Subject: Washing drone for our cleaning outfits

We supply complete high-pressure washing outfits (pump, hose, ground valve) to firms that build and equip cleaning vehicles. Their customers want to wash facades and solar panels without scaffolding. We need a six-rotor electric drone with a spray lance, fed by a hose from the ground, to go into those outfits. We expect to take 400 a year.

It must lift 20 kg of filled hose, about 100 m. Near the ground, plan on 4.8 kW and 0.35 h per charge from a 51.8 V pack, which our chargers suit. Tell us the flight time with all the hose lifted. Water is 100 bar at 12 L/min, with a 200 bar proof test and up to 50 N of recoil. Our fittings need G1/4 male threads at both ends of the lance. The pilot must be able to switch our 24 V ground valve. With the nozzle 1.5 m from a wall, the blades must stay at least 0.6 m off it.

Two people carry it, so no more than 40 kg without hose. In flight it may span 3.3 m. In the van it gets a 1.6 m square of floor and 0.8 m of height. Packing it and changing the battery must need no tools.

It works in spray every day, from -10 to 40 °C. The motor electronics must withstand water jets to IPX6.

We aim to pay €9,000 complete with one battery. The builder is a small drone integrator: no carbon lay-up in house, and money for at most six moulds or casting dies.

## Design

**What six rotors have to lift**

I budget 32 kg for the aircraft, but my rough sum by groups comes nearer 36, so I size with 36. With 20 kg of hose that is 56 kg, or 92 N a rotor. The motors should give about twice that for gusts. For the structure I take 260 N at any rotor.

The blades set the power. A 940 mm propeller sweeps 0.69 m², so 92 N needs about 680 W ideally; I allow 1,300 W from the battery. A 762 mm propeller would need 23% more. The 3.3 m span would allow a rotor circle some 120 mm larger in radius, with 1,060 mm propellers. But the outer arms can't grow, because folded they already reach almost to the ground. The joints would have to move out, and the packed width would go from 1.42 to about 1.66 m. So the rotors sit 1 m out, with 55 mm between neighbouring tip circles.

**Arms that thrust holds shut**

Folding sideways, towards the next joint, fails on length: the rotor is 519 mm from its joint and the next joint is only 481 mm away. So the arms fold down. The pivot lies 27 mm under the tube's axis, so thrust closes the seam. At 260 N the joint sees 260 × 0.519 = 135 N m. If only the top of the seam bears, 58 mm above the pivot, the pin takes 2.3 kN: 38 MPa of shear in the 8 mm hardened pin, where its end threads hollow it. With the pivot on top, a latch would have to hold that load. Here it holds only the arm's weight, about 10 N m.

A hand knob presses the latch's wedge down and draws the seam shut. An undercut below the wedge catches the arm if the knob is loose; a thumb frees it only while a hand carries the arm. The fold stops at 80°. At 90° the pods' rims would reach the ground; at 80° they clear it by nearly 12 mm.

The tubes are bought carbon, 40 × 37 mm. At the holder's edge 260 N gives 211 N m, or 126 MPa. A 30 × 27 tube would see 232 MPa and be 2.5 times as limp. Each arm sits in a slit aluminium block between two plates. About 220 N m over 48 mm puts 4.6 kN into each plate, through two 5 mm pins: 153 MPa of bearing in 3 mm of 6061-T6. Carbon plates would save about 1 kg, but the price and the lack of lay-up decide for laser-cut aluminium.

**A motor that lives in spray**

Each rotor is driven directly; a reducer would add wear and another seal. The bought motor gives 4 N m lasting and 8.5 peak. At an estimated 2,700 rpm, the hover with full hose takes about 1.1 kW at the shaft, so 4 N m: the whole lasting rating. The peak gives about 190 N, twice the hover's share. Two sealed 6001 bearings carry the shaft. The lower one takes the thrust; the upper outer ring slides on a wave washer.

The windings are potted and stand in the airflow. The speed controller sits in a closed room below them, behind a flat gasket, an O-ring and rubber lead seals, with a membrane to breathe through. But the deck has a 22 mm hole under the shaft, which only the bearings' own seals shut. The room's cover has fins. At 2,400 a year, the housing and cover are worth dies: A380 castings, with draft, a slide for the arm's socket, and machining only for bores, slits and threads. The socket is slit and pinched on the tube by four M4 screws.

The blades are bought in balanced pairs. They fold on steel sleeves between a milled hub and a top plate, so each sleeve is held at both ends.

**Hose, lance and legs**

If the hose hung from the lance's tail, 0.47 m behind the middle, 200 N would pitch the aircraft with 94 N m, and each front and rear rotor would spend 27 N on it. So the hose hangs from an anchor under the centre. The 22 × 19 mm carbon lance spans 556 mm between its clamps, and 200 N in the middle gives 60 MPa. Water runs in a separate stainless pipe inside. The 50 N of recoil leans an unladen aircraft by 8°.

The legs are 28 × 2 mm 6061 tube, bent while soft, welded in a jig and then aged, which hardens the tube and wins back part of the strength lost at the welds. The skids stand 625 mm apart. The upper rungs lie just low enough for the battery to slide out over the front one, with 5.5 mm to spare.

**Power and covers**

The pack holds 51.8 V × 41 Ah = 2,120 Wh. Using 80% gives 0.35 h at 4.8 kW, but only about 0.2 h at the 7.8 kW of a full lift. It slides into a bent sheet carrier behind a gate with two draw latches, and its plug is the isolator. A board between the plates feeds six arm plugs. In each arm run two 6 mm² leads and a signal cable, with two loose turns to pay out over the fold. A relay's isolated contact switches the ground valve through a thin lead along the hose.

The shell is moulded in glass-filled nylon and the canopy and antenna posts in ASA. With the two pod castings that makes five of the six tools. Clamps, holders and hinge halves are sawn from extruded profiles, which saves much of the milling.

**Building and mending it**

The gear is welded, aged and coated first. The lower plate goes into the shell; then come the board, arm holders and upper plate. The finished arms push in through grommets, plug in, and are pinched from above through holes in the upper plate. The battery carrier is hung, the airframe is set on the gear, and then avionics, lance, propellers and canopy follow. An arm comes out again by its pinch screws, root screw and plugs; a controller comes down with its cover.

**Check against the brief**

- Hose, 20 kg: the thrust is there on paper; to be tested at 40 °C, since the motors then run at their full lasting torque. If they overheat, stronger ones must go in. With one rotor out, four carry 14 kg each at about 6 N m, enough only for an immediate landing.
- Flight time, 0.35 h near the ground at 4.8 kW: 0.354 h by calculation with a new, warm pack, to be flown. Not shown for a cold or aged one: its maker must give the capacity, and a shortfall means a larger pack. Full lift: about 0.2 h.
- Water: the pipe sees 49 MPa at its thread root at 200 bar. Annealed 316 yields at about 205: met by calculation; each lance to be proof-tested. At 12 L/min the pipe and hose tail lose about 1 bar: met. G1/4 at both ends: met.
- Valve: the relay's contact suits it, with 30 V and 3 A; to be tested over the full length of lead.
- Blades to wall: met, 0.80 m level and 0.74 m when leaning 8° into the recoil. The nozzle sits 0.70 m behind the front tips, so the jet passes under the rotors.
- Mass, 40 kg: to be weighed; 32 budgeted, about 36 by my sum.
- Span: met, 2.93 m. Packed: met, 1.42 × 1.27 m and 0.69 m high, but folding needs level ground.
- No tools for folding or battery: met, with knobs, hand latches and a squeeze plug. The valve's lead still needs a plug to part it from the aircraft; the model has none.
- IPX6: not shown, as bearing seals aren't made for jets. A blind cap must close the deck's hole; it isn't in the model yet. That, and the controller's temperature at 40 °C: to be tested.
- Frost, −10 °C: open. How the lance is drained has yet to be worked out.
- Moulds and casting dies: met, five. Price: not costed; to be summed against the €9,000 before release. Aluminium plates, profiles and cast pods serve it.

Two weak spots remain. An arm dropped from level onto its folded stop could stretch the knuckle, so it must be lowered by hand. The joint's rubber washers brake with only 4 N m against the arm's 10. A fall through 80° brings about 11 J, of which they take 5.6; to take it all they would need about 8 N m, wet as well as dry. So a joint that bears a dropped arm is missed: the washers' rubber and squeeze have yet to be worked out, and before release drop tests with wet washers must show that the knuckle takes no harm. The model still has the 4 N m washers.

And the pack's fuse is the only one for the arm leads, so they run in a braided sleeve over the fold; a short there could stop all six rotors. Before release one arm is to be folded 5,000 times with wet grit in the joint, which stands for four packings a day, 250 days a year, over five years. Its leads must come out unchafed. In use the folded joint lies open and shows the sleeve: the pilot looks at it before raising each arm, and doesn't fly with a worn one.

design.py (build123d, millimetres) builds the pieces and their assembly, and ends with product, the parts list, where each made piece names the folder of its shop programs. Its other words: bodies: what moves as one, the first standing still; joins: how the copies of a body hold; joints: a tree, each at 0 in the pose drawn; stops: copies that meet at the end of a range; springs: their two ends; cables: drawn only; order: each copy with the way it comes from, and how far; show: about six seconds of the product at work; yearly: how many are made in a year; spec: the ratings, loads, sizes and flows of such a product; drives: what moves each axis; tools: tool points with their payload; balances: it walks, flies, swims or balances. Part 1 of 3:

FILE: design.py
"""Heavy-lift washing hexacopter: six arms that fold down, six pods, folding propellers, a tube gear and a lance."""
from functools import cache
from math import acos, asin, atan2, cos, degrees, hypot, radians, sin, sqrt, tan

from build123d import *


# Layout
ARMS, ARM_STEP = 6, 60
ARM_Z, HINGE_R, ROTOR_R, DIHEDRAL = 595, 481, 1000, 2.5
PROPELLER_ANGLES = (81, 152, 28, 86, 154, 24)
TUBE_D, TUBE_BORE = 40, 37
ROOT_SEAL_R, ROOT_SEAL_L, TUBE_DRAIN_R, TUBE_DRAIN_D = 165, 12, 405, 3

# Body outline: a flat face for each arm
EAR_R, EAR_HALF, EAR_ROOT = 226, 30, (191, 50)
CORNER_R, CORNER_HALF = 260, 32
WALL = 2.5

# Centre frame
PLATE, PLATE_INSET = 3, 6.5
HOLDER_R, HOLDER_L, HOLDER_W, HOLDER_BORE, HOLDER_SCREW, HOLDER_THREAD = 153, 64, 48, 40.1, (24, 19), 8.5
HOLDER_LIP, HOLDER_LIP_BORE, HOLDER_PIN_Y, DOWEL_D, DOWEL_L, DOWEL_HOLE = 4, 34, 19, 5, 10, 8.5
TUBE_START = HOLDER_R - HOLDER_L // 2 + HOLDER_LIP
PINCH_EAR, PINCH_H, PINCH_AT, PINCH_SLIT, CLAMP_GAP = 10, 16, (12, 29), 1.6, 1
LOWER_Z, UPPER_Z = ARM_Z - HOLDER_W / 2 - PLATE, ARM_Z + HOLDER_W / 2
DECK_Z = UPPER_Z + PLATE
SPACER_AT, SHELL_SCREWS_AT = (45, 195), ((80, 227), (154, 160))
HATCH_R, TRAY_SIZE, TRAY_SCREW, ACCESS_D = 98, (60, 232), (22, 106), 10
TRAY_Z = DECK_Z + PLATE
INLET_Y, INLET_SIZE, INLET_SCREW = -165, (40, 20), 26  # at the front, so that the battery's current stays away from the compass
INLET_NOSE, INLET_CATCH, INLET_BARB = 8, 2.5, 0.7
LEAD_HOLE_Y, LEAD_HOLE_D, DRAIN_AT, DRAIN_D = 212, 8.4, (75, 205), 4
STUB_AT, STUB_LENGTH, STUB_HOLE = (168, 76), 58, 6.6
SMA_D, SMA_PITCH = 6.35, 0.706  # 1/4-36 UNS

# Shell and canopy
SHELL_H, SHELL_DRAFT, SHELL_FLANGE, SHELL_LUG_D, SHELL_HOLE = 61, 1, 10, 18, 5
SHELL_Z = LOWER_Z - WALL
PANEL_HALF, PANEL_H, PANEL_DEPTH = 56, 49, 1.5
GROMMET_HOLE, GROMMET_D = 46, 52
SEAL_T = 2.7  # a foam strip 4 high, squeezed by a third
CANOPY_Z = SHELL_Z + SHELL_H + SEAL_T
CANOPY_H, CANOPY_DRAFT, ROOF_SLOPE, ROOF_APEX, ROOF_STEP = 48, 3, 0.2, 61.5, 5
RECESS = ((74, 96), (196, 55), (270, 55), (270, 290), (74, 290))
SCOOP = ((66, 190), (72, 217), (104, 242), (104, 270))
LOUVRE_FOOT, LOUVRE_TOP_Y = 3, 204
SLOTS, SLOT_PITCH, SLOT_W, SLOT_Y = 11, 11, 4.5, (209, 233)
TAB_W, TAB_DROP, TAB_PLAY = 32, 24, 0.7
MESH = (124, 41, 0.5)
DOME_Y, DOME_D, DOME_H = 156, 68, 9
POST_X, POST_BOSS_D, POST_BOSS_TOP, POST_D, POST_H, POST_WALL, POST_COLLAR = 195, 41, 30, 31, 31, 2, 4
CLIP_Y, CLIP_W, CLIP_SCREW, CLIP_INSET, CLIP_SEAT, CLIP_FLANGE, CLIP_T, CLIP_BARB = 126, 26, 16, 8, 16.5, 7.5, 4, 2.2
NAME_PLATE, NAME_PLATE_Z = (90, 11, 0.8), 587

# Fold joint: x runs out along the arm from the seam
SLEEVE_D, SLEEVE_L, SLEEVE_BORE, FLANGE_D, FLANGE_L = 46, 66, 40.2, 50, 5
PAD_W, PAD_H, PAD_L = 48, 10, 40
WEB_L, CABLE_BORE, CABLE_EASE = 14, 32, 1
PIN_D, PIN_PLAY, PIVOT_DROP, KNUCKLE_R, KNUCKLE_W, SIDE_PLAY, SWING_PLAY = 8, 0.03, 27, 8, 27, 0.2, 0.4
BUSH_D, BUSH_L, BUSH_GRIP = 10, 12, 0.04
DRAG_T, DRAG_GAP = 2, 1.6  # a rubber washer on each side of the knuckle, free and squeezed: together they brake the fold with 4 N m
EAR_GAP = KNUCKLE_W + 2 * DRAG_GAP
LUG_W, LUG_TOP, LUG_BLEND, LUG_L, WEDGE_X, WEDGE_ANGLE, GUSSET = 26, 31, 9.5, 19, 17.5, 30, 10
CATCH_ANGLE, CATCH_FOOT, CATCH_PLAY = 14, 23.2, 1  # the undercut below the wedge
CATCH_TOP = LUG_TOP - (LUG_L - WEDGE_X) / tan(radians(WEDGE_ANGLE))
LATCH_X, LATCH_EYE_R, LATCH_EYE_W, LATCH_UNDER, LATCH_TOP, LATCH_END, HOOK_Z = -32, 7, 14, 32.5, 41.5, 27, 23.6
HOOK_TIP, RAMP_TOP, THUMB_LIP = 3.5, 30, 4
FORK_END, FORK_FLOOR, SLOT_R, SLOT_END, CHEEK_R = -20, 23.5, 3.5, 12.5, 3
KNOB_X, KNOB_D, KNOB_H, KNOB_NECK_D, KNOB_NECK_H, KNOB_STUD, KNOB_TURNS, KNOB_PITCH = -9, 37, 13, 20, 6, 25, 5, 1.25
KNOB_HOLE, LOCK_SCREW_X = 10.5, 53
LATCH_SPRING_D, LATCH_SPRING_WIRE, LATCH_SPRING_COILS, LATCH_SPRING_FREE, LATCH_SPRING_L, SPRING_POCKET_D = 13, 1, 3, 18, 7.5, 15
FOLD = 80
CEILING = -PIVOT_DROP + KNUCKLE_R + SWING_PLAY

# Pod: z runs up the motor's axis from the arm's
POD_D, POD_H, POD_WALL, POD_DRAFT, CORE_DRAFT = 104, 21, 3, 1, 1.5
SOCKET_END, SOCKET_STEP, SOCKET_ROOT, TUBE_END, SOCKET_D, NECK_D, SOCKET_GAP = 115, 69, 44, 59, 47, 45, 0.8
SOCKET_BORE, SOCKET_FLOOR, SOCKET_CORE, SOCKET_LEAD, SLIT_END, SLIT_HOLE_D = 40.1, TUBE_END - 0.5, (39.5, 36.6), 1, 55, 4
BAND_W, BAND_H = 9, 1.2
POD_SCREW_X, POD_SCREW_SEAT, LEAD_SEAL_X = 92, 25.5, 54.5
SOCKET_SCREWS_X, SOCKET_SCREW_Y, SOCKET_BOSS_D, SOCKET_BOSS_H, SOCKET_WEB = (104, 80), 26, 10, 9, 2.5
SOCKET_BOSS_CORE = (3.1, 2.5)  # the screws' holes as cast, at their mouths and at the parting
POD_CABLE_D, PHASE_HOLE_AT, PHASE_HOLE_D, DECK_HOLE_D, DECK_PAD_D = 28, (39, 0), 12, 22, 66
COVER_D, COVER_T, GASKET_T, GASKET_BORE, COVER_SCREW_R, COVER_BOSS_D, COVER_BOSS_BLEND, ESC_SCREW = 103, 2, 0.8, 83, 46.5, 7, 1, 30
FINS, FIN_FIRST, FIN_PITCH, FIN_T, FIN_H, FIN_R, BREATHER_D = 6, 5.5, 6, 2, 8, 42, 2.5  # on each side of the cover's middle
O_RING_BORE, O_RING_CORD, O_RING_ROOM, COLLAR_D, COLLAR_TOP = 55, 1.5, 1.15, 65, 23
CARRIER_Z, CARRIER_D, CARRIER_NOSE_D, CARRIER_SCREW_R = 20, 60, 36, 20
STATOR_D, STATOR_BORE, STATOR_Z, STATOR_H, STATOR_SLOTS, POLES, AIR_GAP = 96, 50, 25, 20, 36, 42, 0.5
BEARING_D, BEARING_W, BEARING_Z, BEARING_LAND, SHAFT_D, PRESS_D, HUB_D = 28, 8, (21.5, 41), 24, 12, 13, 16
BEARING_SEAT, FLOATING_SEAT, JOURNAL_D = BEARING_D - 0.015, BEARING_D + 0.01, SHAFT_D - 0.004  # M6 below, where the thrust goes; H6 above, where the ring slides; h5
PRELOAD_GAP, PRELOAD_DRAWN = 1.5, 1.7  # the wave washer under the upper outer ring is 3 high when free, and presses with 80 N
RING_Z, RING_TOP, RING_BORE, GLUE_GAP, RING_GRIP = 22, 49, 100.6, 0.06, 0.08
VENTS, VENT_D, VENT_R, VENT_FOOT, VENT_TOP, VENT_BORE, SPIGOT_Z = 12, 25, 56, 48.5, 53, 95, 45.5
BALANCE_R, BALANCE_D, BALANCE_DEPTH = 39, 5, 1.5
CAP_RIM, CAP_TOP, CAP_FLAT_D, CAP_BOSS_D, CAP_BOSS_Z, PILOT_H = 55, 59, 44, 42, 51, 3

# Propeller
PROPELLER_D, BLADE_PIVOT, ROOT_R, ROOT_T, ROOT_L, WASHER_T = 940, 36, 14, 12, 14, 1
HUB_T, HUB_W, HUB_END_R, HUB_SCREW, SPINE_L, SPINE_W, HUB_PLATE_T, HUB_PLATE_R = 9, 32, 12, 11, 40, 13, 4, 11
HUB_GROOVE, HUB_GROOVE_DEPTH = (48, 8), 1
PIVOT_D, PIVOT_BORE, PIVOT_SEAT, SPRING_D, SPRING_T, SPRING_FREE, SPRING_H = 10, 5.3, 2, 20, 0.5, 1.15, 0.8
STACK = ROOT_T + 2 * WASHER_T
SPINE_H, PIVOT_L = STACK - 0.4, PIVOT_SEAT + STACK + HUB_PLATE_T + SPRING_H  # the hub plate bears on the blades, not on the spine
BLADE_Z = CAP_TOP + HUB_T + STACK / 2
BLADE_ROWS = (  # from the pivot: leading edge y and z, trailing edge y and z, and thickness
    (9, 13.5, 0, -13.5, 0, 11.6), (22, 13.5, 0.5, -14, -0.5, 11.2), (38, 16, 2.5, -19, -3, 10.2), (60, 22, 5, -31, -8.5, 9), (85, 26.5, 7.5, -40, -13, 8.2),
    (115, 27, 7.5, -40.5, -12.5, 7.6), (150, 25, 6, -34.5, -10, 6.9), (190, 23.5, 4.5, -28.5, -8.5, 6.2), (230, 21.5, 3, -24.5, -7.5, 5.5), (270, 19.5, 1.5, -21, -7, 4.8),
    (310, 18, 0.5, -18, -6.5, 4.2), (350, 16, -1, -15.5, -6, 3.5), (390, 13.5, -2.5, -13, -6, 2.8), (PROPELLER_D / 2 - BLADE_PIVOT, 9, -4, -10, -6, 2))
BLADE_LAND, BLADE_CAMBER = 0.9, 0.03

# Landing gear: each leg frame lies in a plane that leans out from its top rail
RAIL_X, RAIL_Z, RAIL_D, RAIL_L = 140, 545, 30, 432
LEG_D, LEG_WALL, LEG_BEND_R, FOOT_BEND_R, LEG_LEAN, LEG_SPLAY, LEG_Y, LEG_START, KNEE = 28, 2, 62, 65, 18, 35, 151, 7, 70
STEP_FOOT, STEP_TOP, STEP_H = 245, 170, 85
LEG_DROP = (RAIL_Z - LEG_D / 2) / cos(radians(LEG_LEAN))
RUNG_D, RUNG_WALL, RUNG_Z, TIE_X = 22, 1.5, (412, 306), 120
SOCKET_Y, SOCKET_BOLT, SOCKET_W, SOCKET_T, LEG_CAP_EAR = 100, 21, 52, 26, 10
SOCKET_THREAD, RAIL_HOLE_D, RAIL_PIN_IN = 10, 6, 3.5

# Battery box
BOX_W, BOX_Z, BOX_FRONT, BOX_BACK, SHEET, BAND_T = 184, 426, -118, 120, 2, 3
BOX_H = LOWER_Z - BOX_Z
BOX_FLANGE_X, BOX_SCREW_X, BOX_SCREWS_Y, BOX_WINDOW, BOX_WINDOW_R = 110, 103, (-100, -50, 0, 50, 100), (120, 170), 15
GATE_Y, GATE_H, GATE_BAND, GATE_STEP_Y, GATE_PLAY = -121, 70, 44, -24, 0.8
GATE_END, STOP_Y = -10, BOX_BACK + 3  # the band round the box is parted into gate and stop
TONGUE, TONGUE_PLAY, TONGUE_LEAD, KEEPER_LUG = 20, 0.6, 3, 20
GATE_SLOTS, GATE_SLOT_PITCH, GATE_SLOT, GATE_SLOT_R, GATE_SLOT_Z = 8, 20, (11, 36), 3, 25
DRAW_LATCH_Y, KEEPER_Y, DRAW_LATCH_Z, DRAW_LATCH_SCREW = -78, 10, 56, 5.5
BATTERY, BATTERY_PAD, BATTERY_SLIDE, SLIDE_X = (178, STOP_Y - GATE_Y, 129), (40, 120, 12), (20, 230, 0.5), 74
BATTERY_Z = BOX_Z + SHEET + BATTERY_SLIDE[2]

# Lance
LANCE_D, LANCE_BORE, LANCE_DROP, LANCE_FRONT, LANCE_BACK, LANCE_JOINT = 22, 19, 28, -566, 400, 214
LANCE_Z = RUNG_Z[1] - LANCE_DROP
PIPE_D, PIPE_WALL, PIPE_THREAD, PIPE_SETBACK, BONDED_T = 12, 2.5, 16, 16, 2
END_AF, END_SPIGOT, END_NECK, END_HEX, G14_D, G14_PITCH, G14_L = 22, 30, 14, 13, 13.157, 1.337, 12  # G1/4, ISO 228
COUPLER_L, COUPLER_D, COUPLER_RING_D, COUPLER_RING, COUPLER_END = 70, 28, 35, 14, 4
SADDLE, SADDLE_BOLT, LANCE_CAP_T, LANCE_CAP_EAR = 44, 17.5, 22, 6
ANCHOR_T, EYE_DROP, EYE_R, EYE_D = 12, 26, 12, 12

# Distribution board and avionics
BOARD_R, BOARD_T, BOARD_LIFT, BOARD_SCREW_R, OUTLET_R, BATTERY_PADS = 74, 3, 16, 72, 60, ((-11, 22), (11, 22))
OUTLET_PITCH, OUTLET_HOLE, LEAD_HOLE, AUX_OUTLETS = 10.9, 3.8, 7.5, ((30, 20), (30, -20))
BOARD_Z = LOWER_Z + PLATE + BOARD_LIFT
RADIO_Y, POWER_MODULE_Y, CAN_HUB_Y, SIDE_UNIT_R, COMPASS_SCREW = -150, 72, -70, 150, (30, 5)
SENSOR_Y, MAIN_LEAD_Z = -108, 606
ARM_LEADS = ((5, (-5, -2)), (5, (5, -2)), (3, (0, 5)))  # plus, minus and signal: size, and place across the arm
PHASE_LEAD_D, PHASE_LEADS_R = 3.8, 2.9
ESC_TOP, ESC_SOCKET_X, ESC_SOCKET, ESC_PLUG_L = 7.6, 22, (20, 12, 10), 12

PITCH = {3: 0.5, 4: 0.7, 5: 0.8, 6: 1, 8: 1.25}
CLEAR = {3: 3.4, 4: 4.5, 5: 5.5}
TAP_DRILL = {3: 2.5, 4: 3.3, 5: 4.2, 6: 5, 8: 6.8}
ON_BASE = (Align.CENTER, Align.CENTER, Align.MIN)
X, Y, Z = Vector(1, 0, 0), Vector(0, 1, 0), Vector(0, 0, 1)


# ---------------------------------------------------------------- places and outlines
def polar(r, angle, across=0):
    a = radians(angle)
    return r * cos(a) - across * sin(a), r * sin(a) + across * cos(a)


def four(x, y):
    return [(x, y), (-x, y), (-x, -y), (x, -y)]


def slope(angle):
    return tan(radians(angle))


def inset(points, by):
    """An anticlockwise polygon with every side moved in."""
    moved = []
    for before, corner, after in zip(points[-1:] + points[:-1], points, points[1:] + points[:1]):
        a, b = (Z.cross(Vector(q) - Vector(p)).normalized() for p, q in ((before, corner), (corner, after)))
        moved.append(tuple(Vector(corner) + (a + b) * (by / (1 + a.dot(b))))[:2])
    return moved


def body_outline(by=0):
    quarter = [(EAR_R, EAR_HALF), EAR_ROOT, polar(CORNER_R, ARM_STEP, -CORNER_HALF), polar(CORNER_R, ARM_STEP, CORNER_HALF)]
    half = quarter + [(-x, y) for x, y in reversed(quarter)]
    return inset(half + [(-x, -y) for x, y in half], by)


def wall_r(arm):
    return CORNER_R if arm % 3 else EAR_R


def leg_point(z):
    """Where a leg's centre line passes the height z."""
    down = (RAIL_Z - z) / cos(radians(LEG_LEAN))
    return RAIL_X + (RAIL_Z - z) * slope(LEG_LEAN), LEG_Y + (down - KNEE) * slope(LEG_SPLAY)


def lifted(x, z):
    """A point of the outer hinge, as it lies in the inner one with the arm open."""
    x, z = polar(x, DIHEDRAL, z + PIVOT_DROP)
    return x, z - PIVOT_DROP


def heel_x(z):
    """The back of the outer hinge's ears, which lies flat on the inner hinge once the arm is folded."""
    a = radians(FOLD - DIHEDRAL)
    return ((z + PIVOT_DROP) * cos(a) - KNUCKLE_R - SWING_PLAY) / sin(a)


def catch_x(z):
    """The undercut face of the outer hinge's lug."""
    return LUG_L - (CATCH_TOP - z) * slope(CATCH_ANGLE)


def on_holders(places):
    return [polar(HOLDER_R + x, ARM_STEP * k, y) for k in range(ARMS) for x, y in places]


END_Y = body_outline()[3][1]
LOUVRE = Plane(origin=(0, LOUVRE_TOP_Y, CANOPY_H), x_dir=(1, 0, 0), z_dir=(0, CANOPY_H - LOUVRE_FOOT, END_Y - LOUVRE_TOP_Y))
PINCH = [(side * PINCH_AT[0], PINCH_AT[1]) for side in (1, -1)]
DOWELS = [(0, side * HOLDER_PIN_Y) for side in (1, -1)]
HOLDER_PINS = on_holders(DOWELS)
HOLDER_SCREWS, PINCH_SCREWS, ROOT_SCREWS = on_holders(four(*HOLDER_SCREW)), on_holders(PINCH), on_holders([(0, 0)])
SHELL_SCREWS = [p for at in SHELL_SCREWS_AT for p in four(*at)]
SOCKET_BOLTS = [(x + side * SOCKET_BOLT, y) for x, y in four(RAIL_X, SOCKET_Y) for side in (1, -1)]
BOX_SCREWS = [(side * BOX_SCREW_X, y) for side in (1, -1) for y in BOX_SCREWS_Y]
BOARD_SCREWS = [polar(BOARD_SCREW_R, ARM_STEP * (k + 0.5)) for k in range(ARMS)]
INLET_SCREWS = [(side * INLET_SCREW, INLET_Y) for side in (1, -1)]
STUBS = [(side * STUB_AT[0], STUB_AT[1]) for side in (1, -1)]
MASTS = [(POST_X, 0), (-POST_X, 0)]
COMPASS_SCREWS = [(side * COMPASS_SCREW[0], DOME_Y + COMPASS_SCREW[1]) for side in (1, -1)]
PHASE_LEADS = [polar(PHASE_LEADS_R, angle) for angle in (-120, 0, 120)]
SOCKET_SCREWS = [(-x, side * SOCKET_SCREW_Y) for x in SOCKET_SCREWS_X for side in (1, -1)]
COVER_SCREWS = [polar(COVER_SCREW_R, 30 + 60 * k) for k in range(6)]
CARRIER_SCREWS = [polar(CARRIER_SCREW_R, 45 + 90 * k) for k in range(4)]
ESC_SCREWS = [(ESC_SCREW, 0), (-ESC_SCREW, 0)]
BREATHER_AT = (GASKET_BORE / 2 - BREATHER_D / 2 - 0.5, 0)
BALANCE_POCKETS = [polar(BALANCE_R, 360 * (k + 0.5) / VENTS) for k in range(VENTS)]
HUB_SCREWS = four(HUB_SCREW, HUB_SCREW)
BLADE_SCREWS = [(BLADE_PIVOT, 0), (-BLADE_PIVOT, 0)]
POD_REACH = ROTOR_R - HINGE_R
INNER_TUBE_L, OUTER_TUBE_L = HINGE_R - WEB_L - TUBE_START, POD_REACH - WEB_L - TUBE_END
PIPE_L = LANCE_BACK - LANCE_FRONT - 2 * PIPE_SETBACK


def clip_places():
    """On the rim, on each long side: x along the rim, y outward."""
    a, b = Vector(body_outline()[1]), Vector(body_outline()[2])
    at, out = a + (b - a) * ((CLIP_Y - a.Y) / (b.Y - a.Y)), (b - a).cross(Z)
    return [Pos(x, y) * Rot(0, 0, degrees(atan2(v, u)) - 90) for (x, y), (u, v) in zip(four(at.X, at.Y), four(out.X, out.Y))]


# ---------------------------------------------------------------- features, used inside a BuildPart
def rod(d, at, along, length, mode=Mode.ADD, end_d=None):
    with Locations(Plane(origin=at, z_dir=along)):
        if end_d is None:
            Cylinder(d / 2, length, align=ON_BASE, mode=mode)
        else:
            Cone(d / 2, end_d / 2, length, align=ON_BASE, mode=mode)


def hole(d, at, along, depth, end_d=None):
    rod(d, at, along, depth, Mode.SUBTRACT, end_d)


def drilled(d, at, along, depth):
    """A blind hole that ends in the drill's point."""
    hole(d, at, along, depth)
    hole(d, Vector(at) + along * depth, along, d / 2 / slope(59), 0)


def tap_room(size, depth):
    return depth + 3 * PITCH[size]


def tapped(size, at, along, depth):
    drilled(TAP_DRILL[size], at, along, tap_room(size, depth))
    hole(size, at, along, depth)


def block(x, y, z, mode=Mode.ADD):
    with Locations((sum(x) / 2, sum(y) / 2, sum(z) / 2)):
        Box(abs(x[1] - x[0]), abs(y[1] - y[0]), abs(z[1] - z[0]), mode=mode)


def outline(points, plane=Plane.XY, radius=0):
    with BuildSketch() as sketch:
        Polygon(*points, align=None)
        if radius:
            fillet(sketch.vertices(), radius)
    face = sketch.face()
    return plane * (face if face.normal_at().Z > 0 else -face)


def turned(points, mode=Mode.ADD):
    """A profile of (radius, z), revolved about z."""
    revolve(outline(points, Plane.XZ), Axis.Z, mode=mode)


def ring(d, bore, length, start=0):
    with BuildPart() as part:
        rod(d, (0, 0, start), Z, length)
        if bore:
            hole(bore, (0, 0, start), Z, length)
    return part.part


def corners(sketch, test):
    return [v for v in sketch.vertices() if test(v.X, v.Y)]


# ---------------------------------------------------------------- centre frame
LOWER_HOLES = {CLEAR[4]: four(*SPACER_AT), CLEAR[5]: HOLDER_SCREWS + SOCKET_BOLTS, STUB_HOLE: STUBS, LEAD_HOLE_D: [(0, LEAD_HOLE_Y)], DRAIN_D: four(*DRAIN_AT)}
UPPER_HOLES = {CLEAR[4]: four(*SPACER_AT) + ROOT_SCREWS, CLEAR[5]: HOLDER_SCREWS,
               ACCESS_D: PINCH_SCREWS,  # a driver reaches the arms' pinch screws through these
               2 * HATCH_R: [(0, 0)]}  # the board and the arms' plugs come out through this
LOWER_TAPS, UPPER_TAPS = SHELL_SCREWS + BOX_SCREWS + BOARD_SCREWS + INLET_SCREWS, MASTS + COMPASS_SCREWS + four(*TRAY_SCREW)  # M3


def plate_blank(holes):
    with BuildSketch() as sketch:
        add(outline(body_outline(PLATE_INSET), radius=4))
        for d, places in holes.items():
            with Locations(*places):
                Circle(d / 2, mode=Mode.SUBTRACT)
    return sketch.sketch


def lower_plate_blank():
    with BuildSketch() as sketch:
        add(plate_blank(LOWER_HOLES))
        with Locations((0, INLET_Y)):
            RectangleRounded(*INLET_SIZE, 3, mode=Mode.SUBTRACT)
    return sketch.sketch


def make_lower_plate():
    with BuildPart() as part:
        extrude(lower_plate_blank(), PLATE)
        with Locations(*LOWER_TAPS):
            Hole(1.5)
        with Locations(*HOLDER_PINS):
            Hole(DOWEL_D / 2)
    return part.part


def make_upper_plate():
    with BuildPart() as part:
        extrude(plate_blank(UPPER_HOLES), PLATE)
        with Locations(*UPPER_TAPS):
            Hole(1.5)
        with Locations(*HOLDER_PINS):
            Hole(DOWEL_D / 2)
    return part.part


def avionics_tray_blank():
    with BuildSketch() as sketch:
        RectangleRounded(*TRAY_SIZE, 5)
        with Locations(*four(*TRAY_SCREW)):
            Circle(CLEAR[3] / 2, mode=Mode.SUBTRACT)
    return sketch.sketch


def make_avionics_tray():
    with BuildPart() as part:
        extrude(avionics_tray_blank(), PLATE)
    return part.part


def holder_section(bore):
    with BuildSketch() as sketch:
        RectangleRounded(HOLDER_W, HOLDER_W, 1)
        RectangleRounded(HOLDER_W / 2 + PINCH_EAR, PINCH_H, 1, align=(Align.MIN, Align.CENTER))
        fillet(corners(sketch, lambda x, y: abs(x - HOLDER_W / 2) < 0.01 and abs(y) < PINCH_H), 0.5)
        Circle(bore / 2, mode=Mode.SUBTRACT)
    return sketch.sketch


def make_arm_holder():
    """A slit block between the plates: it pinches the arm's tube, which stops on its lip, and hands the arm's moment to the plates through two pins a side."""
    with BuildPart() as part:
        extrude(Plane.YZ * holder_section(HOLDER_LIP_BORE), HOLDER_L / 2, both=True)
        hole(HOLDER_BORE, X * (HOLDER_L / 2), -X, HOLDER_L - HOLDER_LIP)
        hole(HOLDER_BORE + 1, X * (HOLDER_L / 2), -X, 0.5, HOLDER_BORE)
        block((-HOLDER_L, HOLDER_L), (0, HOLDER_W), (-PINCH_SLIT / 2, PINCH_SLIT / 2), Mode.SUBTRACT)
        for x, y in PINCH:
            hole(CLEAR[5], (x, y, 0), Z, PINCH_H)
            hole(5, (x, y, 0), -Z, PINCH_H)
        for x, y in four(*HOLDER_SCREW):
            for side in (1, -1):
                tapped(5, (x, y, side * HOLDER_W / 2), Z * -side, HOLDER_THREAD)
        for x, y in DOWELS:
            for side in (1, -1):
                drilled(DOWEL_D, (x, y, side * HOLDER_W / 2), Z * -side, DOWEL_HOLE)
        hole(4, (0, 0, 0), Z, HOLDER_W)
    return part.part


def saddle_section(bore, width, height):
    """Half of a clamp, with a flat back: the tube's axis is the origin."""
    with BuildSketch() as sketch:
        with Locations((0, (height + CLAMP_GAP / 2) / 2)):
            RectangleRounded(width, height - CLAMP_GAP / 2, 1)
        Circle(bore / 2, mode=Mode.SUBTRACT)
    return sketch.sketch


def strap_section(bore, width, ear):
    """The other half: an arch with two ears."""
    with BuildSketch() as sketch:
        Circle(bore / 2 + 4)
        Rectangle(width, 2 * ear + CLAMP_GAP)
        split(bisect_by=Plane.XZ.offset(-CLAMP_GAP / 2), keep=Keep.BOTTOM)
        fillet(corners(sketch, lambda x, y: y > ear or abs(x) > width / 2 - 0.1), 0.5)
        Circle(bore / 2, mode=Mode.SUBTRACT)
    return sketch.sketch


def clamp_half(section, thickness, bolt, d):
    with BuildPart() as part:
        extrude(Plane.YZ * section, thickness / 2, both=True)
        with Locations((0, bolt), (0, -bolt)):
            Hole(d / 2)
    return part.part


def make_leg_socket():
    """It is screwed under the lower plate for good; its pin finds the top rail, and the cap is screwed on from below."""
    height = LOWER_Z - RAIL_Z
    with BuildPart() as part:
        add(clamp_half(saddle_section(RAIL_D, SOCKET_W, height), SOCKET_T, SOCKET_BOLT, TAP_DRILL[5]))
        for side in (1, -1):
            hole(5, (0, side * SOCKET_BOLT, height), -Z, SOCKET_THREAD)
            hole(5, (0, side * SOCKET_BOLT, CLAMP_GAP / 2), Z, SOCKET_THREAD)
        hole(DOWEL_D, (0, 0, 0), Z, height)
    return part.part


def make_leg_cap():
    return clamp_half(strap_section(RAIL_D, SOCKET_W, LEG_CAP_EAR), SOCKET_T, SOCKET_BOLT, CLEAR[5])


# ---------------------------------------------------------------- shell and canopy
def shell_inset(z):
    return (SHELL_H - z) * slope(SHELL_DRAFT)


@cache
def shell_form(wall=0):
    """The shell's outside; with a wall, the room in it."""
    with BuildPart() as part:
        loft([outline(body_outline(wall + shell_inset(z)), Plane.XY.offset(z)) for z in (wall, SHELL_H)], ruled=True)
        y = END_Y - PANEL_DEPTH - wall
        loft([outline([(side * (PANEL_HALF + wall + shell_inset(z) + out), -y + shell_inset(z) - out) for side, out in ((-1, 8), (1, 8), (1, 0), (-1, 0))],
                      Plane.XY.offset(z)) for z in (-1, PANEL_H + wall)], ruled=True, mode=Mode.SUBTRACT)
    return part.part


def shell_window():
    with BuildSketch() as sketch:
        add(outline(body_outline(SHELL_FLANGE)))
        with Locations(*SHELL_SCREWS):
            Circle(SHELL_LUG_D / 2, mode=Mode.SUBTRACT)
    return sketch.sketch


def shell_moulding():
    with BuildPart() as part:
        add(shell_form())
        add(shell_form(WALL), mode=Mode.SUBTRACT)
        extrude(shell_window(), WALL, mode=Mode.SUBTRACT)
        for x, y in SHELL_SCREWS:
            hole(SHELL_HOLE, (x, y, 0), Z, WALL)
    return part.part


def make_shell():
    with BuildPart() as part:
        add(shell_moulding())
        for k in range(ARMS):
            hole(GROMMET_HOLE, (*polar(wall_r(k) - 2 * WALL, ARM_STEP * k), ARM_Z - SHELL_Z), Vector(polar(1, ARM_STEP * k)), 3 * WALL)
    return part.part


def roof_plane(apex, side):
    return Plane(origin=(0, 0, apex), x_dir=(1, 0, -side * ROOF_SLOPE), z_dir=(side * ROOF_SLOPE, 0, 1))


@cache
def canopy_form(wall=0):
    """The canopy's outside; with a wall, the room under it."""
    with BuildPart() as recess:
        floor = roof_plane(ROOF_APEX - ROOF_STEP, 1).offset(-wall)
        plan = [(x * hypot(1, ROOF_SLOPE) + ROOF_SLOPE * wall, y) for x, y in RECESS]
        loft([outline(inset(plan, -0.4 * wall - 0.8 * up), floor.offset(up)) for up in (0, 3 * ROOF_STEP)], ruled=True)
        mirror(about=Plane.YZ)
    with BuildPart() as scoop:
        plan = list(SCOOP) + [(-x, y) for x, y in reversed(SCOOP)]
        loft([outline(inset(plan, -wall + (CANOPY_H - z) * slope(CANOPY_DRAFT)), Plane.XY.offset(z)) for z in (-5, CANOPY_H + 5)], ruled=True)
        split(bisect_by=LOUVRE.offset(-wall), keep=Keep.TOP)
    with BuildPart() as part:
        loft([outline(body_outline(wall + z * slope(CANOPY_DRAFT)), Plane.XY.offset(z)) for z in (0, CANOPY_H - wall)], ruled=True)
        for side in (1, -1):
            split(bisect_by=roof_plane(ROOF_APEX, side).offset(-wall), keep=Keep.BOTTOM)
        for turn in (0, 180):
            add(Rot(0, 0, turn) * recess.part, mode=Mode.SUBTRACT)
            add(Rot(0, 0, turn) * scoop.part, mode=Mode.SUBTRACT)
        rod(DOME_D + 2 - 2 * wall, (0, DOME_Y, CANOPY_H - 3 - wall), Z, DOME_H + 3, end_d=DOME_D - 6 - 2 * wall)
        for x in (POST_X, -POST_X):
            rod(POST_BOSS_D + 2 - 2 * wall, (x, 0, 10), Z, POST_BOSS_TOP - 10 - wall, end_d=POST_BOSS_D - 2 - 2 * wall)
    return part.part


def clip_screws():
    return [(place * Pos(side * CLIP_SCREW, -CLIP_INSET)).position for place in clip_places() for side in (1, -1)]


@cache
def canopy_top():
    """All that is seen from above: the form, the posts' collars and the screws' counterbores."""
    with BuildPart() as part:
        add(canopy_form())
        for x in (POST_X, -POST_X):
            rod(POST_D - 2 * POST_WALL - 0.2, (x, 0, POST_BOSS_TOP), Z, POST_COLLAR, end_d=POST_D - 2 * POST_WALL - 0.8)
        for at in clip_screws():
            hole(6, at + Z * (CLIP_SEAT + 3), Z, 8, 6.4)
    return part.part


def canopy_tabs():
    """A tab at each end hangs over the shell and locates the canopy."""
    with BuildPart() as part:
        y = END_Y + TAB_PLAY
        loft([outline([(-TAB_W / 2 + d, y + d), (TAB_W / 2 - d, y + d), (TAB_W / 2 - d, y + 2.6 - d), (-TAB_W / 2 + d, y + 2.6 - d)], Plane.XY.offset(z))
              for z, d in ((-TAB_DROP, TAB_DROP * slope(1)), (0, 0))], ruled=True)
        block((-TAB_W / 2, TAB_W / 2), (END_Y - 1, y + 2.6), (0, LOUVRE_FOOT - 0.5))
        mirror(about=Plane.XZ)
    return part.part


@cache
def make_canopy():
    with BuildPart() as part:
        add(canopy_top())
        add(canopy_form(WALL), mode=Mode.SUBTRACT)
        add(canopy_tabs())
        for x in (POST_X, -POST_X):
            hole(POST_D - 4 * POST_WALL, (x, 0, POST_BOSS_TOP - WALL), Z, WALL + POST_COLLAR, POST_D - 4 * POST_WALL - 0.6)
        for at in clip_screws():
            rod(8.6, at + Z * CLIP_SEAT, Z, 5, end_d=9)
            hole(6, at + Z * (CLIP_SEAT + 3), Z, 8, 6.4)
            hole(3.2, at + Z * CLIP_SEAT, Z, 3)
        for place in clip_places():
            notch = [(-CLIP_W / 2 - 0.6, -1), (CLIP_W / 2 + 0.6, -1), (CLIP_W / 2 + 0.3, CLIP_SEAT + 0.3), (-CLIP_W / 2 - 0.3, CLIP_SEAT + 0.3)]
            extrude(place * outline(notch, Plane.XZ), 5, both=True, mode=Mode.SUBTRACT)
        with BuildSketch(Plane.XY.offset(LOUVRE_FOOT)) as slots:
            with Locations((0, sum(SLOT_Y) / 2), (0, -sum(SLOT_Y) / 2)):
                with GridLocations(SLOT_PITCH, 0, SLOTS, 1):
                    Rectangle(SLOT_W + 0.8, SLOT_Y[1] - SLOT_Y[0])
        extrude(slots.sketch, CANOPY_H, taper=1, mode=Mode.SUBTRACT)
    return part.part


def post_form(wall=0):
    with BuildPart() as part:
        rod(POST_D - 2 * wall, (0, 0, 0), Z, POST_H - wall, end_d=POST_D - 2 * wall - 2 * (POST_H - wall) * slope(3))
        fillet(part.edges().sort_by(Axis.Z)[-1], 3.5 - wall)
    return part.part


def make_antenna_post():
    with BuildPart() as part:
        add(post_form())
        add(post_form(POST_WALL), mode=Mode.SUBTRACT)
    return part.part


def make_canopy_latch():
    """A strap that springs out over the shell and snaps under its lower edge; its head, bedded in silicone, fills the canopy's notch down to the seal."""
    foot, face, back = SHELL_Z - CANOPY_Z, -shell_inset(0), 0.2 + CLIP_T
    with BuildPart() as part:
        side = [(-WALL, CLIP_SEAT - CLIP_FLANGE), (-WALL, 0), (0.2, 0), (face + 0.2, foot), (face - CLIP_BARB, foot), (face - CLIP_BARB, foot - 1), (1, foot - 7),
                (7, foot - 7), (7, foot - 4), (face + back, foot + 2), (back, 0), (back, CLIP_SEAT - 2), (back - 2, CLIP_SEAT), (-CLIP_INSET, CLIP_SEAT), (-CLIP_INSET, CLIP_SEAT - CLIP_FLANGE)]
        extrude(outline(side, Plane.YZ), CLIP_W / 2, both=True)
        with BuildSketch(Plane.XY.offset(CLIP_SEAT - CLIP_FLANGE)):
            with Locations((0, -CLIP_INSET)):
                SlotCenterToCenter(2 * CLIP_SCREW, 8)
        extrude(amount=CLIP_FLANGE)
        with Locations((CLIP_SCREW, -CLIP_INSET), (-CLIP_SCREW, -CLIP_INSET)):
            Hole(1.15)
    return part.part


def name_plate_blank():
    with BuildSketch() as sketch:
        RectangleRounded(*NAME_PLATE[:2], 4)
    return sketch.sketch


def make_name_plate():
    with BuildPart() as part:
        extrude(name_plate_blank(), NAME_PLATE[2])
    return part.part


# ---------------------------------------------------------------- fold joint
def hinge_section(d, top=None, keel=False, pads=False):
    """Across the arm: the sleeve with a flat pad on each flank, the lug on top of it, and the keel that carries the pivot."""
    with BuildSketch() as sketch:
        Circle(d / 2)
        if pads:
            corner = (PAD_W / 2, PAD_H / 2)
            y, z = polar(d / 2, degrees(atan2(PAD_H, PAD_W) + acos(d / 2 / hypot(*corner))))
            flank = [(d / 2, -PAD_H) if keel else (y, -z), (corner[0], -corner[1]), corner, (y, z)]
            Polygon(*flank, *[(-u, v) for u, v in reversed(flank)], align=None)
        if keel:
            Rectangle(SLEEVE_D, PIVOT_DROP + KNUCKLE_R, align=(Align.CENTER, Align.MAX))
        if top:
            Rectangle(LUG_W, top, align=(Align.CENTER, Align.MIN))
            fillet(corners(sketch, lambda x, y: 0 < y < d / 2 and abs(abs(x) - LUG_W / 2) < 0.01), LUG_BLEND)
        if keel and d > SLEEVE_D:
            fillet(corners(sketch, lambda x, y: -d / 2 < y < -1 and abs(abs(x) - SLEEVE_D / 2) < 0.01), LUG_BLEND)
    return sketch.sketch


def fork_section():
    """Seen from above: the slot that takes the latch's eye."""
    with BuildSketch() as sketch:
        with Locations((FORK_END, 0)):
            RectangleRounded(40, LATCH_EYE_W + 2 * SIDE_PLAY, SLOT_R, align=(Align.MAX, Align.CENTER))
    return sketch.sketch


def socket_bores(way, seam):
    hole(CABLE_BORE + 2 * CABLE_EASE, seam.origin, seam.z_dir * way, 2 * CABLE_EASE, CABLE_BORE - 2 * CABLE_EASE)
    hole(SLEEVE_BORE, X * (way * WEB_L), X * way, SLEEVE_L)
    hole(SLEEVE_BORE, X * (way * (SLEEVE_L - 0.5)), X * way, 0.5, SLEEVE_BORE + 1)
    hole(CABLE_BORE, X * (-way * 5), X * way, SLEEVE_L)
    hole(3, (way * LOCK_SCREW_X, 0, 0), Z, SLEEVE_D)


SEAM = Plane(origin=(-PIVOT_DROP * slope(DIHEDRAL), 0, 0), z_dir=(1, 0, slope(DIHEDRAL)))


def make_inner_hinge():
    top, back = LUG_TOP + KNUCKLE_R, LATCH_X - KNUCKLE_R
    with BuildPart() as part:
        for x, section in ((-SLEEVE_L, hinge_section(SLEEVE_D)), (back, hinge_section(SLEEVE_D, LUG_TOP, pads=True)), (-WEB_L, hinge_section(SLEEVE_D, LUG_TOP, True, True)),
                           (-FLANGE_L - 1, hinge_section(FLANGE_D, LUG_TOP, True))):
            extrude(Plane.YZ.offset(x) * section, 1 - x)
        split(bisect_by=SEAM, keep=Keep.BOTTOM)
        for side in (1, -1):
            block((-WEB_L, 1), (side * KNUCKLE_W / 2, side * FLANGE_D), (CEILING, -top), Mode.SUBTRACT)
        rod(2 * KNUCKLE_R, (0, -KNUCKLE_W / 2, -PIVOT_DROP), Y, KNUCKLE_W)
        rod(2 * KNUCKLE_R, (LATCH_X, -LUG_W / 2, LUG_TOP), Y, LUG_W)
        extrude(Plane.XY.offset(FORK_FLOOR) * fork_section(), top, mode=Mode.SUBTRACT)
        socket_bores(-1, SEAM)
        hole(BUSH_D, (0, -FLANGE_D / 2, -PIVOT_DROP), Y, FLANGE_D)
        hole(PIN_D, (LATCH_X, -FLANGE_D / 2, LUG_TOP), Y, FLANGE_D)
        hole(8, (KNOB_X, 0, 0), Z, top)
    return part.part


def knuckle_slot():
    """Seen from below: the room for the inner hinge's knuckle."""
    with BuildSketch() as sketch:
        with Locations((SLOT_END, 0)):
            RectangleRounded(40, EAR_GAP, SLOT_R, align=(Align.MAX, Align.CENTER))
    return sketch.sketch


def make_outer_hinge():
    keel = -PIVOT_DROP - KNUCKLE_R
    with BuildPart() as part:
        for x, section in ((SLEEVE_L, hinge_section(SLEEVE_D)), (PAD_L, hinge_section(SLEEVE_D, pads=True)), (LUG_L, hinge_section(SLEEVE_D, LUG_TOP, True, True)),
                           (FLANGE_L, hinge_section(FLANGE_D, LUG_TOP, True))):
            extrude(Plane.YZ * section, x)
        rod(2 * KNUCKLE_R, (0, -SLEEVE_D / 2, -PIVOT_DROP), Y, SLEEVE_D)
        heel = [(0, keel), (0, -PIVOT_DROP), *((heel_x(z), z) for z in (-PIVOT_DROP, keel))]  # the stop of the folded arm
        extrude(outline(heel, Plane.XZ), SLEEVE_D / 2, both=True)
        extrude(Plane.XY.offset(CEILING) * knuckle_slot(), -PIVOT_DROP, mode=Mode.SUBTRACT)
        gusset = [(LUG_L - GUSSET, keel), (LUG_L, keel), (LUG_L, keel + GUSSET)]
        wedge = [(WEDGE_X, LUG_TOP), (LUG_L, CATCH_TOP), (LUG_L, LUG_TOP)]
        undercut = [(LUG_L, CATCH_TOP), (catch_x(CATCH_FOOT), CATCH_FOOT), (LUG_L, CATCH_FOOT)]
        for corner in (gusset, wedge, undercut):
            extrude(outline(corner, Plane.XZ), FLANGE_D, both=True, mode=Mode.SUBTRACT)
        socket_bores(1, Plane.YZ)
        hole(PIN_D, (0, -FLANGE_D / 2, -PIVOT_DROP), Y, FLANGE_D)
    return part.part


def latch_section():
    """From the side: the eye, the bar and the hook. The rising arm lifts the hook by its ramp, and the knob presses its wedge down to draw the seam shut.
    With the knob loose the arm sags a degree, into the undercut; a thumb can lift the latch by its lip only while a hand carries the arm."""
    (x, z), lean = lifted(WEDGE_X, LUG_TOP), slope(WEDGE_ANGLE + DIHEDRAL)
    throat = CATCH_TOP - CATCH_PLAY / (slope(WEDGE_ANGLE) + slope(CATCH_ANGLE))
    hook = [lifted(catch_x(v) + CATCH_PLAY + out, v) for out, v in ((0, throat), (0, HOOK_Z), (HOOK_TIP, HOOK_Z))]
    lip = [(LATCH_END, LATCH_TOP - THUMB_LIP), (LATCH_END + THUMB_LIP, LATCH_TOP - THUMB_LIP), (LATCH_END + THUMB_LIP, LATCH_TOP)]
    with BuildSketch() as sketch:
        Polygon((LATCH_X, LATCH_UNDER), (x - (LATCH_UNDER - z) * lean, LATCH_UNDER), *hook, (LATCH_END, RAMP_TOP), *lip, (FORK_END, LATCH_TOP), (LATCH_X, LUG_TOP + LATCH_EYE_R), align=None)
        fillet(corners(sketch, lambda u, v: u > LATCH_END - 0.1), 1.5)
        with Locations((LATCH_X, LUG_TOP)):
            Circle(LATCH_EYE_R)
    return sketch.sketch


def latch_cheek(side):
    """Seen from above: what is cut from each side of the eye."""
    with BuildSketch() as sketch:
        with Locations((FORK_END, side * (LATCH_EYE_W / 2 + 10))):
            RectangleRounded(40, 20, CHEEK_R, align=(Align.MAX, Align.CENTER))
    return sketch.sketch


def make_fold_latch():
    with BuildPart() as part:
        extrude(Plane.XZ * latch_section(), LUG_W / 2, both=True)
        for side in (1, -1):
            extrude(latch_cheek(side), LATCH_TOP + 1, mode=Mode.SUBTRACT)
        hole(KNOB_HOLE, (KNOB_X, 0, LUG_TOP), Z, LATCH_TOP)
        hole(SPRING_POCKET_D, (KNOB_X, 0, LATCH_TOP), -Z, LATCH_SPRING_L)
        hole(PIN_D, (LATCH_X, -LUG_W / 2, LUG_TOP), Y, LUG_W)
    return part.part


def make_latch_spring():
    """Under the knob: it snaps the latch shut, with 7 N when the knob is five turns out, and keeps the knob from rattling."""
    return ring(LATCH_SPRING_D, LATCH_SPRING_D - 2 * LATCH_SPRING_WIRE, LATCH_SPRING_L)


def pin(length, thread):
    r = (PIN_D - PIN_PLAY) / 2
    with BuildPart() as part:
        turned([(0, 0), (r - 0.3, 0), (r, 0.3), (r, length - 0.3), (r - 0.3, length), (0, length)])
        hole(TAP_DRILL[5], (0, 0, 0), Z, length)
        hole(5, (0, 0, 0), Z, thread)
        hole(5, (0, 0, length), -Z, thread)
    return part.part


PIN_THREAD = 10


def make_hinge_pin():
    return pin(SLEEVE_D, PIN_THREAD)


def make_latch_pin():
    return pin(LUG_W, PIN_THREAD)


# ---------------------------------------------------------------- pod
def socket_ring():
    """The socket's outside; its mouth leans back from the parting on both sides."""
    rod(SOCKET_D, (-SOCKET_END, 0, 0), X, SOCKET_END - SOCKET_STEP)
    rod(NECK_D, (-SOCKET_STEP, 0, 0), X, SOCKET_STEP - SOCKET_ROOT)
    back, clear = SOCKET_D * slope(CORE_DRAFT) - SOCKET_END, -SOCKET_END - 5
    extrude(outline([(-SOCKET_END, 0), (back, SOCKET_D), (clear, SOCKET_D), (clear, -SOCKET_D), (back, -SOCKET_D)], Plane.XZ), SOCKET_D, both=True, mode=Mode.SUBTRACT)


def socket_bosses(side):
    """The clamp screws' bosses, and the webs between them."""
    for x, y in SOCKET_SCREWS:
        rod(SOCKET_BOSS_D, (x, y, 0), Z * side, SOCKET_BOSS_H, end_d=SOCKET_BOSS_D - 0.6)
    web = four((SOCKET_SCREWS_X[0] - SOCKET_SCREWS_X[1]) / 2, SOCKET_SCREW_Y + SOCKET_BOSS_D / 2 - 1)
    extrude(outline(web, Plane((-sum(SOCKET_SCREWS_X) / 2, 0, 0), X, Z * side)), SOCKET_WEB + SOCKET_GAP * (side > 0), taper=2)


@cache
def pod_form():
    """The housing before it is cored."""
    with BuildPart() as part:
        socket_ring()
        for side in (1, -1):
            socket_bosses(side)
        for x in SOCKET_SCREWS_X:  # a band runs over the socket from screw to screw
            band = [(-x + side * (BAND_W / 2 - back), r) for side, back, r in ((-1, 0, TUBE_D / 2 + 1), (1, 0, TUBE_D / 2 + 1), (1, 1, SOCKET_D / 2 + BAND_H), (-1, 1, SOCKET_D / 2 + BAND_H))]
            revolve(outline(band), Axis.X, 180)
        for x, y in SOCKET_SCREWS:
            hole(7.8, (x, y, SOCKET_BOSS_H), Z, 10, 8.6)
            for side in (1, -1):
                hole(SOCKET_BOSS_CORE[0], (x, y, side * SOCKET_BOSS_H), Z * -side, SOCKET_BOSS_H, SOCKET_BOSS_CORE[1])
        rod(SOCKET_BOSS_D, (-POD_SCREW_X, 0, -TUBE_BORE / 2), -Z, POD_SCREW_SEAT - TUBE_BORE / 2, end_d=SOCKET_BOSS_D - 0.8)  # for the screw that sets the pod upright on its tube
        hole(POD_D + 1.6, (0, 0, -POD_H), -Z, 5, POD_D + 2)
        hole(POD_D + 2, (0, 0, POD_H), Z, 5, POD_D + 2.6)  # the neck clears the rotor's ring
        r = POD_D / 2 - POD_H * slope(POD_DRAFT)
        turned([(0, -POD_H), (r, -POD_H), (POD_D / 2, 0), (r - 0.02, POD_H - 1), (r - 1, POD_H), (COLLAR_D / 2 + 0.5, POD_H), (COLLAR_D / 2, COLLAR_TOP),
                (CARRIER_D / 2 + 0.4, COLLAR_TOP), (CARRIER_D / 2 + 0.25, CARRIER_Z), (0, CARRIER_Z)])
    return part.part

@cache
def pod_room():
    """The controller's room."""
    r, deck, pad = POD_D / 2 - POD_WALL, POD_H - POD_WALL, CARRIER_Z - POD_WALL
    top = r - (POD_H + deck) * slope(CORE_DRAFT)
    with BuildPart() as part:
        turned([(0, -POD_H), (r, -POD_H), (top + 0.04, deck - 1.5), (top - 1.5, deck), (DECK_PAD_D / 2 + 1, deck), (DECK_PAD_D / 2, pad), (0, pad)])
        for x, y in COVER_SCREWS:
            hole(COVER_BOSS_D, (x, y, -POD_H), Z, 2 * POD_H, COVER_BOSS_D + 4 * POD_H * slope(CORE_DRAFT))
        fillet(part.edges().filter_by(lambda edge: edge.bounding_box().size.Z > POD_H), COVER_BOSS_BLEND)
        for d, (x, y) in [(DECK_HOLE_D, (0, 0)), (PHASE_HOLE_D, PHASE_HOLE_AT)]:
            rod(d + 0.4, (x, y, pad - 1), Z, POD_WALL + 2, end_d=d)
    return part.part


@cache
def socket_room():
    """The socket's bore as cast, down to the pod's wall."""
    with BuildPart() as part:
        rod(SOCKET_CORE[0], X * -SOCKET_END, X, SOCKET_END - SOCKET_ROOT, end_d=SOCKET_CORE[1])
        hole(POD_D, Z * -POD_H, Z, 2 * POD_H)
    return part.part


def pod_casting():
    with BuildPart() as part:
        add(pod_form())
        add(pod_room(), mode=Mode.SUBTRACT)
        add(socket_room(), mode=Mode.SUBTRACT)
    return part.part


COVER_THREAD = 7


def make_pod_housing():
    """Its neck is a closed tube, which carries the rotor's thrust and moments; the socket is slit on both flanks, and four screws pinch it on the arm."""
    with BuildPart() as part:
        add(pod_casting())
        hole(SOCKET_BORE, X * -SOCKET_END, X, SOCKET_END - SOCKET_FLOOR)
        hole(SOCKET_BORE + 2 * SOCKET_LEAD, X * -SOCKET_END, X, SOCKET_LEAD, SOCKET_BORE)
        block((-SOCKET_END - 1, -SLIT_END), (-SOCKET_D, SOCKET_D), (0, SOCKET_GAP), Mode.SUBTRACT)
        hole(SLIT_HOLE_D, (-SLIT_END, -SOCKET_D, SOCKET_GAP / 2), Y, 2 * SOCKET_D)  # the slits end in round holes
        hole(POD_CABLE_D, (-LEAD_SEAL_X, 0, 0), X, 12)
        hole(4, (-POD_SCREW_X, 0, 0), -Z, SOCKET_D)
        for x, y in SOCKET_SCREWS:
            hole(CLEAR[4], (x, y, 0), Z, SOCKET_BOSS_H)
            hole(4, (x, y, 0), -Z, SOCKET_D)
        for x, y in CARRIER_SCREWS:
            hole(CLEAR[4], (x, y, 0), Z, POD_H)
        for x, y in COVER_SCREWS:
            tapped(3, (x, y, -POD_H), Z, COVER_THREAD)
    return part.part


def pod_cover_casting():
    """Its fins carry off the speed controller's heat: 215 cm2 with the plate, 25 K in the hover."""
    with BuildPart() as part:
        rod(COVER_D - 2 * COVER_T * slope(POD_DRAFT), (0, 0, 0), Z, COVER_T, end_d=COVER_D)
        with BuildSketch() as fins:
            for y in (FIN_FIRST + FIN_PITCH * i for i in range(FINS)):
                with Locations((0, y), (0, -y)):
                    SlotOverall(2 * round(sqrt(FIN_R ** 2 - y ** 2)), FIN_T)
        extrude(fins.sketch, -FIN_H, taper=2)
        fillet([edge for edge in part.edges().filter_by_position(Axis.Z, -0.01, 0.01) if edge.length < 2 * FIN_R], 0.5)
    return part.part


def make_pod_cover():
    with BuildPart() as part:
        add(pod_cover_casting())
        with Locations(*COVER_SCREWS, *ESC_SCREWS):
            Hole(CLEAR[3] / 2)
        with Locations(BREATHER_AT):
            Hole(BREATHER_D / 2)
    return part.part


def pod_gasket_blank():
    with BuildSketch() as sketch:
        Circle(COVER_D / 2)
        Circle(GASKET_BORE / 2, mode=Mode.SUBTRACT)
        with Locations(*COVER_SCREWS):
            Circle(CLEAR[3] / 2, mode=Mode.SUBTRACT)
    return sketch.sketch


GASKET_SHEET = 1  # squeezed to GASKET_T


def make_pod_gasket():
    with BuildPart() as part:
        extrude(pod_gasket_blank(), GASKET_SHEET)
    return part.part


CARRIER_THREAD, SHAFT_THREAD = 10, 12
CARRIER_FOOT = [(O_RING_BORE / 2 - 0.2, CARRIER_Z), (O_RING_BORE / 2, CARRIER_Z + 0.2), (O_RING_BORE / 2, CARRIER_Z + O_RING_ROOM),  # the O-ring's step
                (CARRIER_D / 2 - 0.3, CARRIER_Z + O_RING_ROOM), (CARRIER_D / 2, CARRIER_Z + O_RING_ROOM + 0.3)]
CARRIER_OUTSIDE = [(CARRIER_D / 2, STATOR_Z), ((STATOR_BORE - GLUE_GAP) / 2, STATOR_Z),
                   ((STATOR_BORE - GLUE_GAP) / 2, STATOR_Z + STATOR_H - 0.8), ((STATOR_BORE - GLUE_GAP) / 2 - 0.8, STATOR_Z + STATOR_H),
                   (CARRIER_NOSE_D / 2, STATOR_Z + STATOR_H), (CARRIER_NOSE_D / 2, RING_TOP - 0.5), (CARRIER_NOSE_D / 2 - 0.5, RING_TOP)]


LAND_Z = (BEARING_Z[0] + BEARING_W, BEARING_Z[1] - PRELOAD_GAP)
UPPER_SEAT = [(FLOATING_SEAT / 2 + 0.5, RING_TOP), (FLOATING_SEAT / 2, RING_TOP - 0.5), (FLOATING_SEAT / 2, LAND_Z[1]), (BEARING_LAND / 2, LAND_Z[1])]
LOWER_SEAT = [(BEARING_LAND / 2, LAND_Z[0]), (BEARING_SEAT / 2, LAND_Z[0]), (BEARING_SEAT / 2, CARRIER_Z + 0.5), (BEARING_SEAT / 2 + 0.5, CARRIER_Z)]


def make_stator_carrier():
    with BuildPart() as part:
        turned(CARRIER_FOOT + CARRIER_OUTSIDE + UPPER_SEAT + LOWER_SEAT)
        for x, y in CARRIER_SCREWS:
            tapped(4, (x, y, CARRIER_Z), Z, CARRIER_THREAD)
    return part.part


def make_rotor_ring():
    return ring(POD_D, RING_BORE, RING_TOP - RING_Z, RING_Z)


def make_rotor_cap():
    """The ring is pressed on its unbroken spigot, with retaining compound; the finished bell is balanced to G6.3 with putty in the pockets."""
    spigot = (RING_BORE + RING_GRIP) / 2
    with BuildPart() as part:
        turned([(PRESS_D / 2, RING_TOP), (HUB_D / 2, RING_TOP), (HUB_D / 2, CAP_BOSS_Z), (CAP_BOSS_D / 2, CAP_BOSS_Z), (CAP_BOSS_D / 2, VENT_TOP),
                (VENT_BORE / 2, VENT_TOP), (VENT_BORE / 2, SPIGOT_Z), (spigot - 0.4, SPIGOT_Z), (spigot, SPIGOT_Z + 0.4), (spigot, RING_TOP), (POD_D / 2, RING_TOP),
                (POD_D / 2, CAP_RIM), (CAP_FLAT_D / 2, CAP_TOP), (PRESS_D / 2 + 0.3, CAP_TOP), (PRESS_D / 2, CAP_TOP - 0.3)])
        with BuildSketch(Plane.XY.offset(VENT_FOOT)):
            with PolarLocations(VENT_R, VENTS):
                Circle(VENT_D / 2)
        extrude(amount=VENT_TOP - VENT_FOOT, mode=Mode.SUBTRACT)
        for x, y in BALANCE_POCKETS:
            hole(BALANCE_D, (x, y, VENT_TOP), Z, BALANCE_DEPTH)
        with Locations(*HUB_SCREWS):
            Hole(2)
    return part.part


SHAFT_END, SHAFT_GRIP = BEARING_Z[0] + 0.3, 0.04
SHAFT_OUTSIDE = [(SHAFT_D / 2 - 0.5, SHAFT_END), (JOURNAL_D / 2, SHAFT_END + 0.5), (JOURNAL_D / 2, RING_TOP + 0.5), ((PRESS_D + SHAFT_GRIP) / 2, RING_TOP + 1.5),
                 ((PRESS_D + SHAFT_GRIP) / 2, CAP_TOP), (HUB_D / 2 - 0.03, CAP_TOP), (HUB_D / 2 - 0.03, CAP_TOP + PILOT_H - 0.5), (HUB_D / 2 - 0.53, CAP_TOP + PILOT_H)]


def make_rotor_shaft():
    with BuildPart() as part:
        turned([(0, SHAFT_END), *SHAFT_OUTSIDE, (0, CAP_TOP + PILOT_H)])
        tapped(5, (0, 0, SHAFT_END), Z, SHAFT_THREAD)
    return part.part


SPACER_BORE, SPACER_L = SHAFT_D + 0.2, BEARING_Z[1] - BEARING_Z[0] - BEARING_W


def make_bearing_spacer():
    return ring(HUB_D, SPACER_BORE, SPACER_L)


# ---------------------------------------------------------------- propeller
def hub_outline():
    with BuildSketch() as sketch:
        Polygon(*[(side * x, side * y) for side in (1, -1) for x, y in ((-BLADE_PIVOT, -HUB_END_R), (-SPINE_L / 2, -HUB_W / 2), (SPINE_L / 2, -HUB_W / 2), (BLADE_PIVOT, -HUB_END_R))], align=None)
        with Locations(*BLADE_SCREWS):
            Circle(HUB_END_R)
    return sketch.sketch


def make_propeller_hub():
    with BuildPart() as part:
        extrude(hub_outline(), HUB_T)
        block((-SPINE_L / 2, SPINE_L / 2), (-SPINE_W / 2, SPINE_W / 2), (HUB_T, HUB_T + SPINE_H))
        hole(HUB_D, (0, 0, 0), Z, PILOT_H + 0.5)
        with Locations(*HUB_SCREWS):
            Hole(CLEAR[4] / 2)
        for x, y in BLADE_SCREWS:
            hole(5, (x, y, 0), Z, HUB_T)
            hole(PIVOT_D, (x, y, HUB_T), -Z, PIVOT_SEAT)
    return part.part


def make_blade_pivot():
    """The blade screw clamps this sleeve in the hub; its length sets the disc spring that brakes the blade."""
    return ring(PIVOT_D - PIN_PLAY, PIVOT_BORE, PIVOT_L)


def hub_plate_blank():
    with BuildSketch() as sketch:
        Rectangle(2 * BLADE_PIVOT, SPINE_W + 1)
        with Locations(*BLADE_SCREWS):
            Circle(HUB_PLATE_R)
        fillet(corners(sketch, lambda x, y: abs(x) < BLADE_PIVOT), 12)
    return sketch.sketch


def make_hub_plate():
    with BuildPart() as part:
        extrude(hub_plate_blank(), HUB_PLATE_T)
        with Locations(*BLADE_SCREWS):
            Hole((PIVOT_D + PIN_PLAY) / 2)
        with BuildSketch(Plane.XY.offset(HUB_PLATE_T)):
            SlotOverall(*HUB_GROOVE)
        extrude(amount=-HUB_GROOVE_DEPTH, mode=Mode.SUBTRACT)
    return part.part
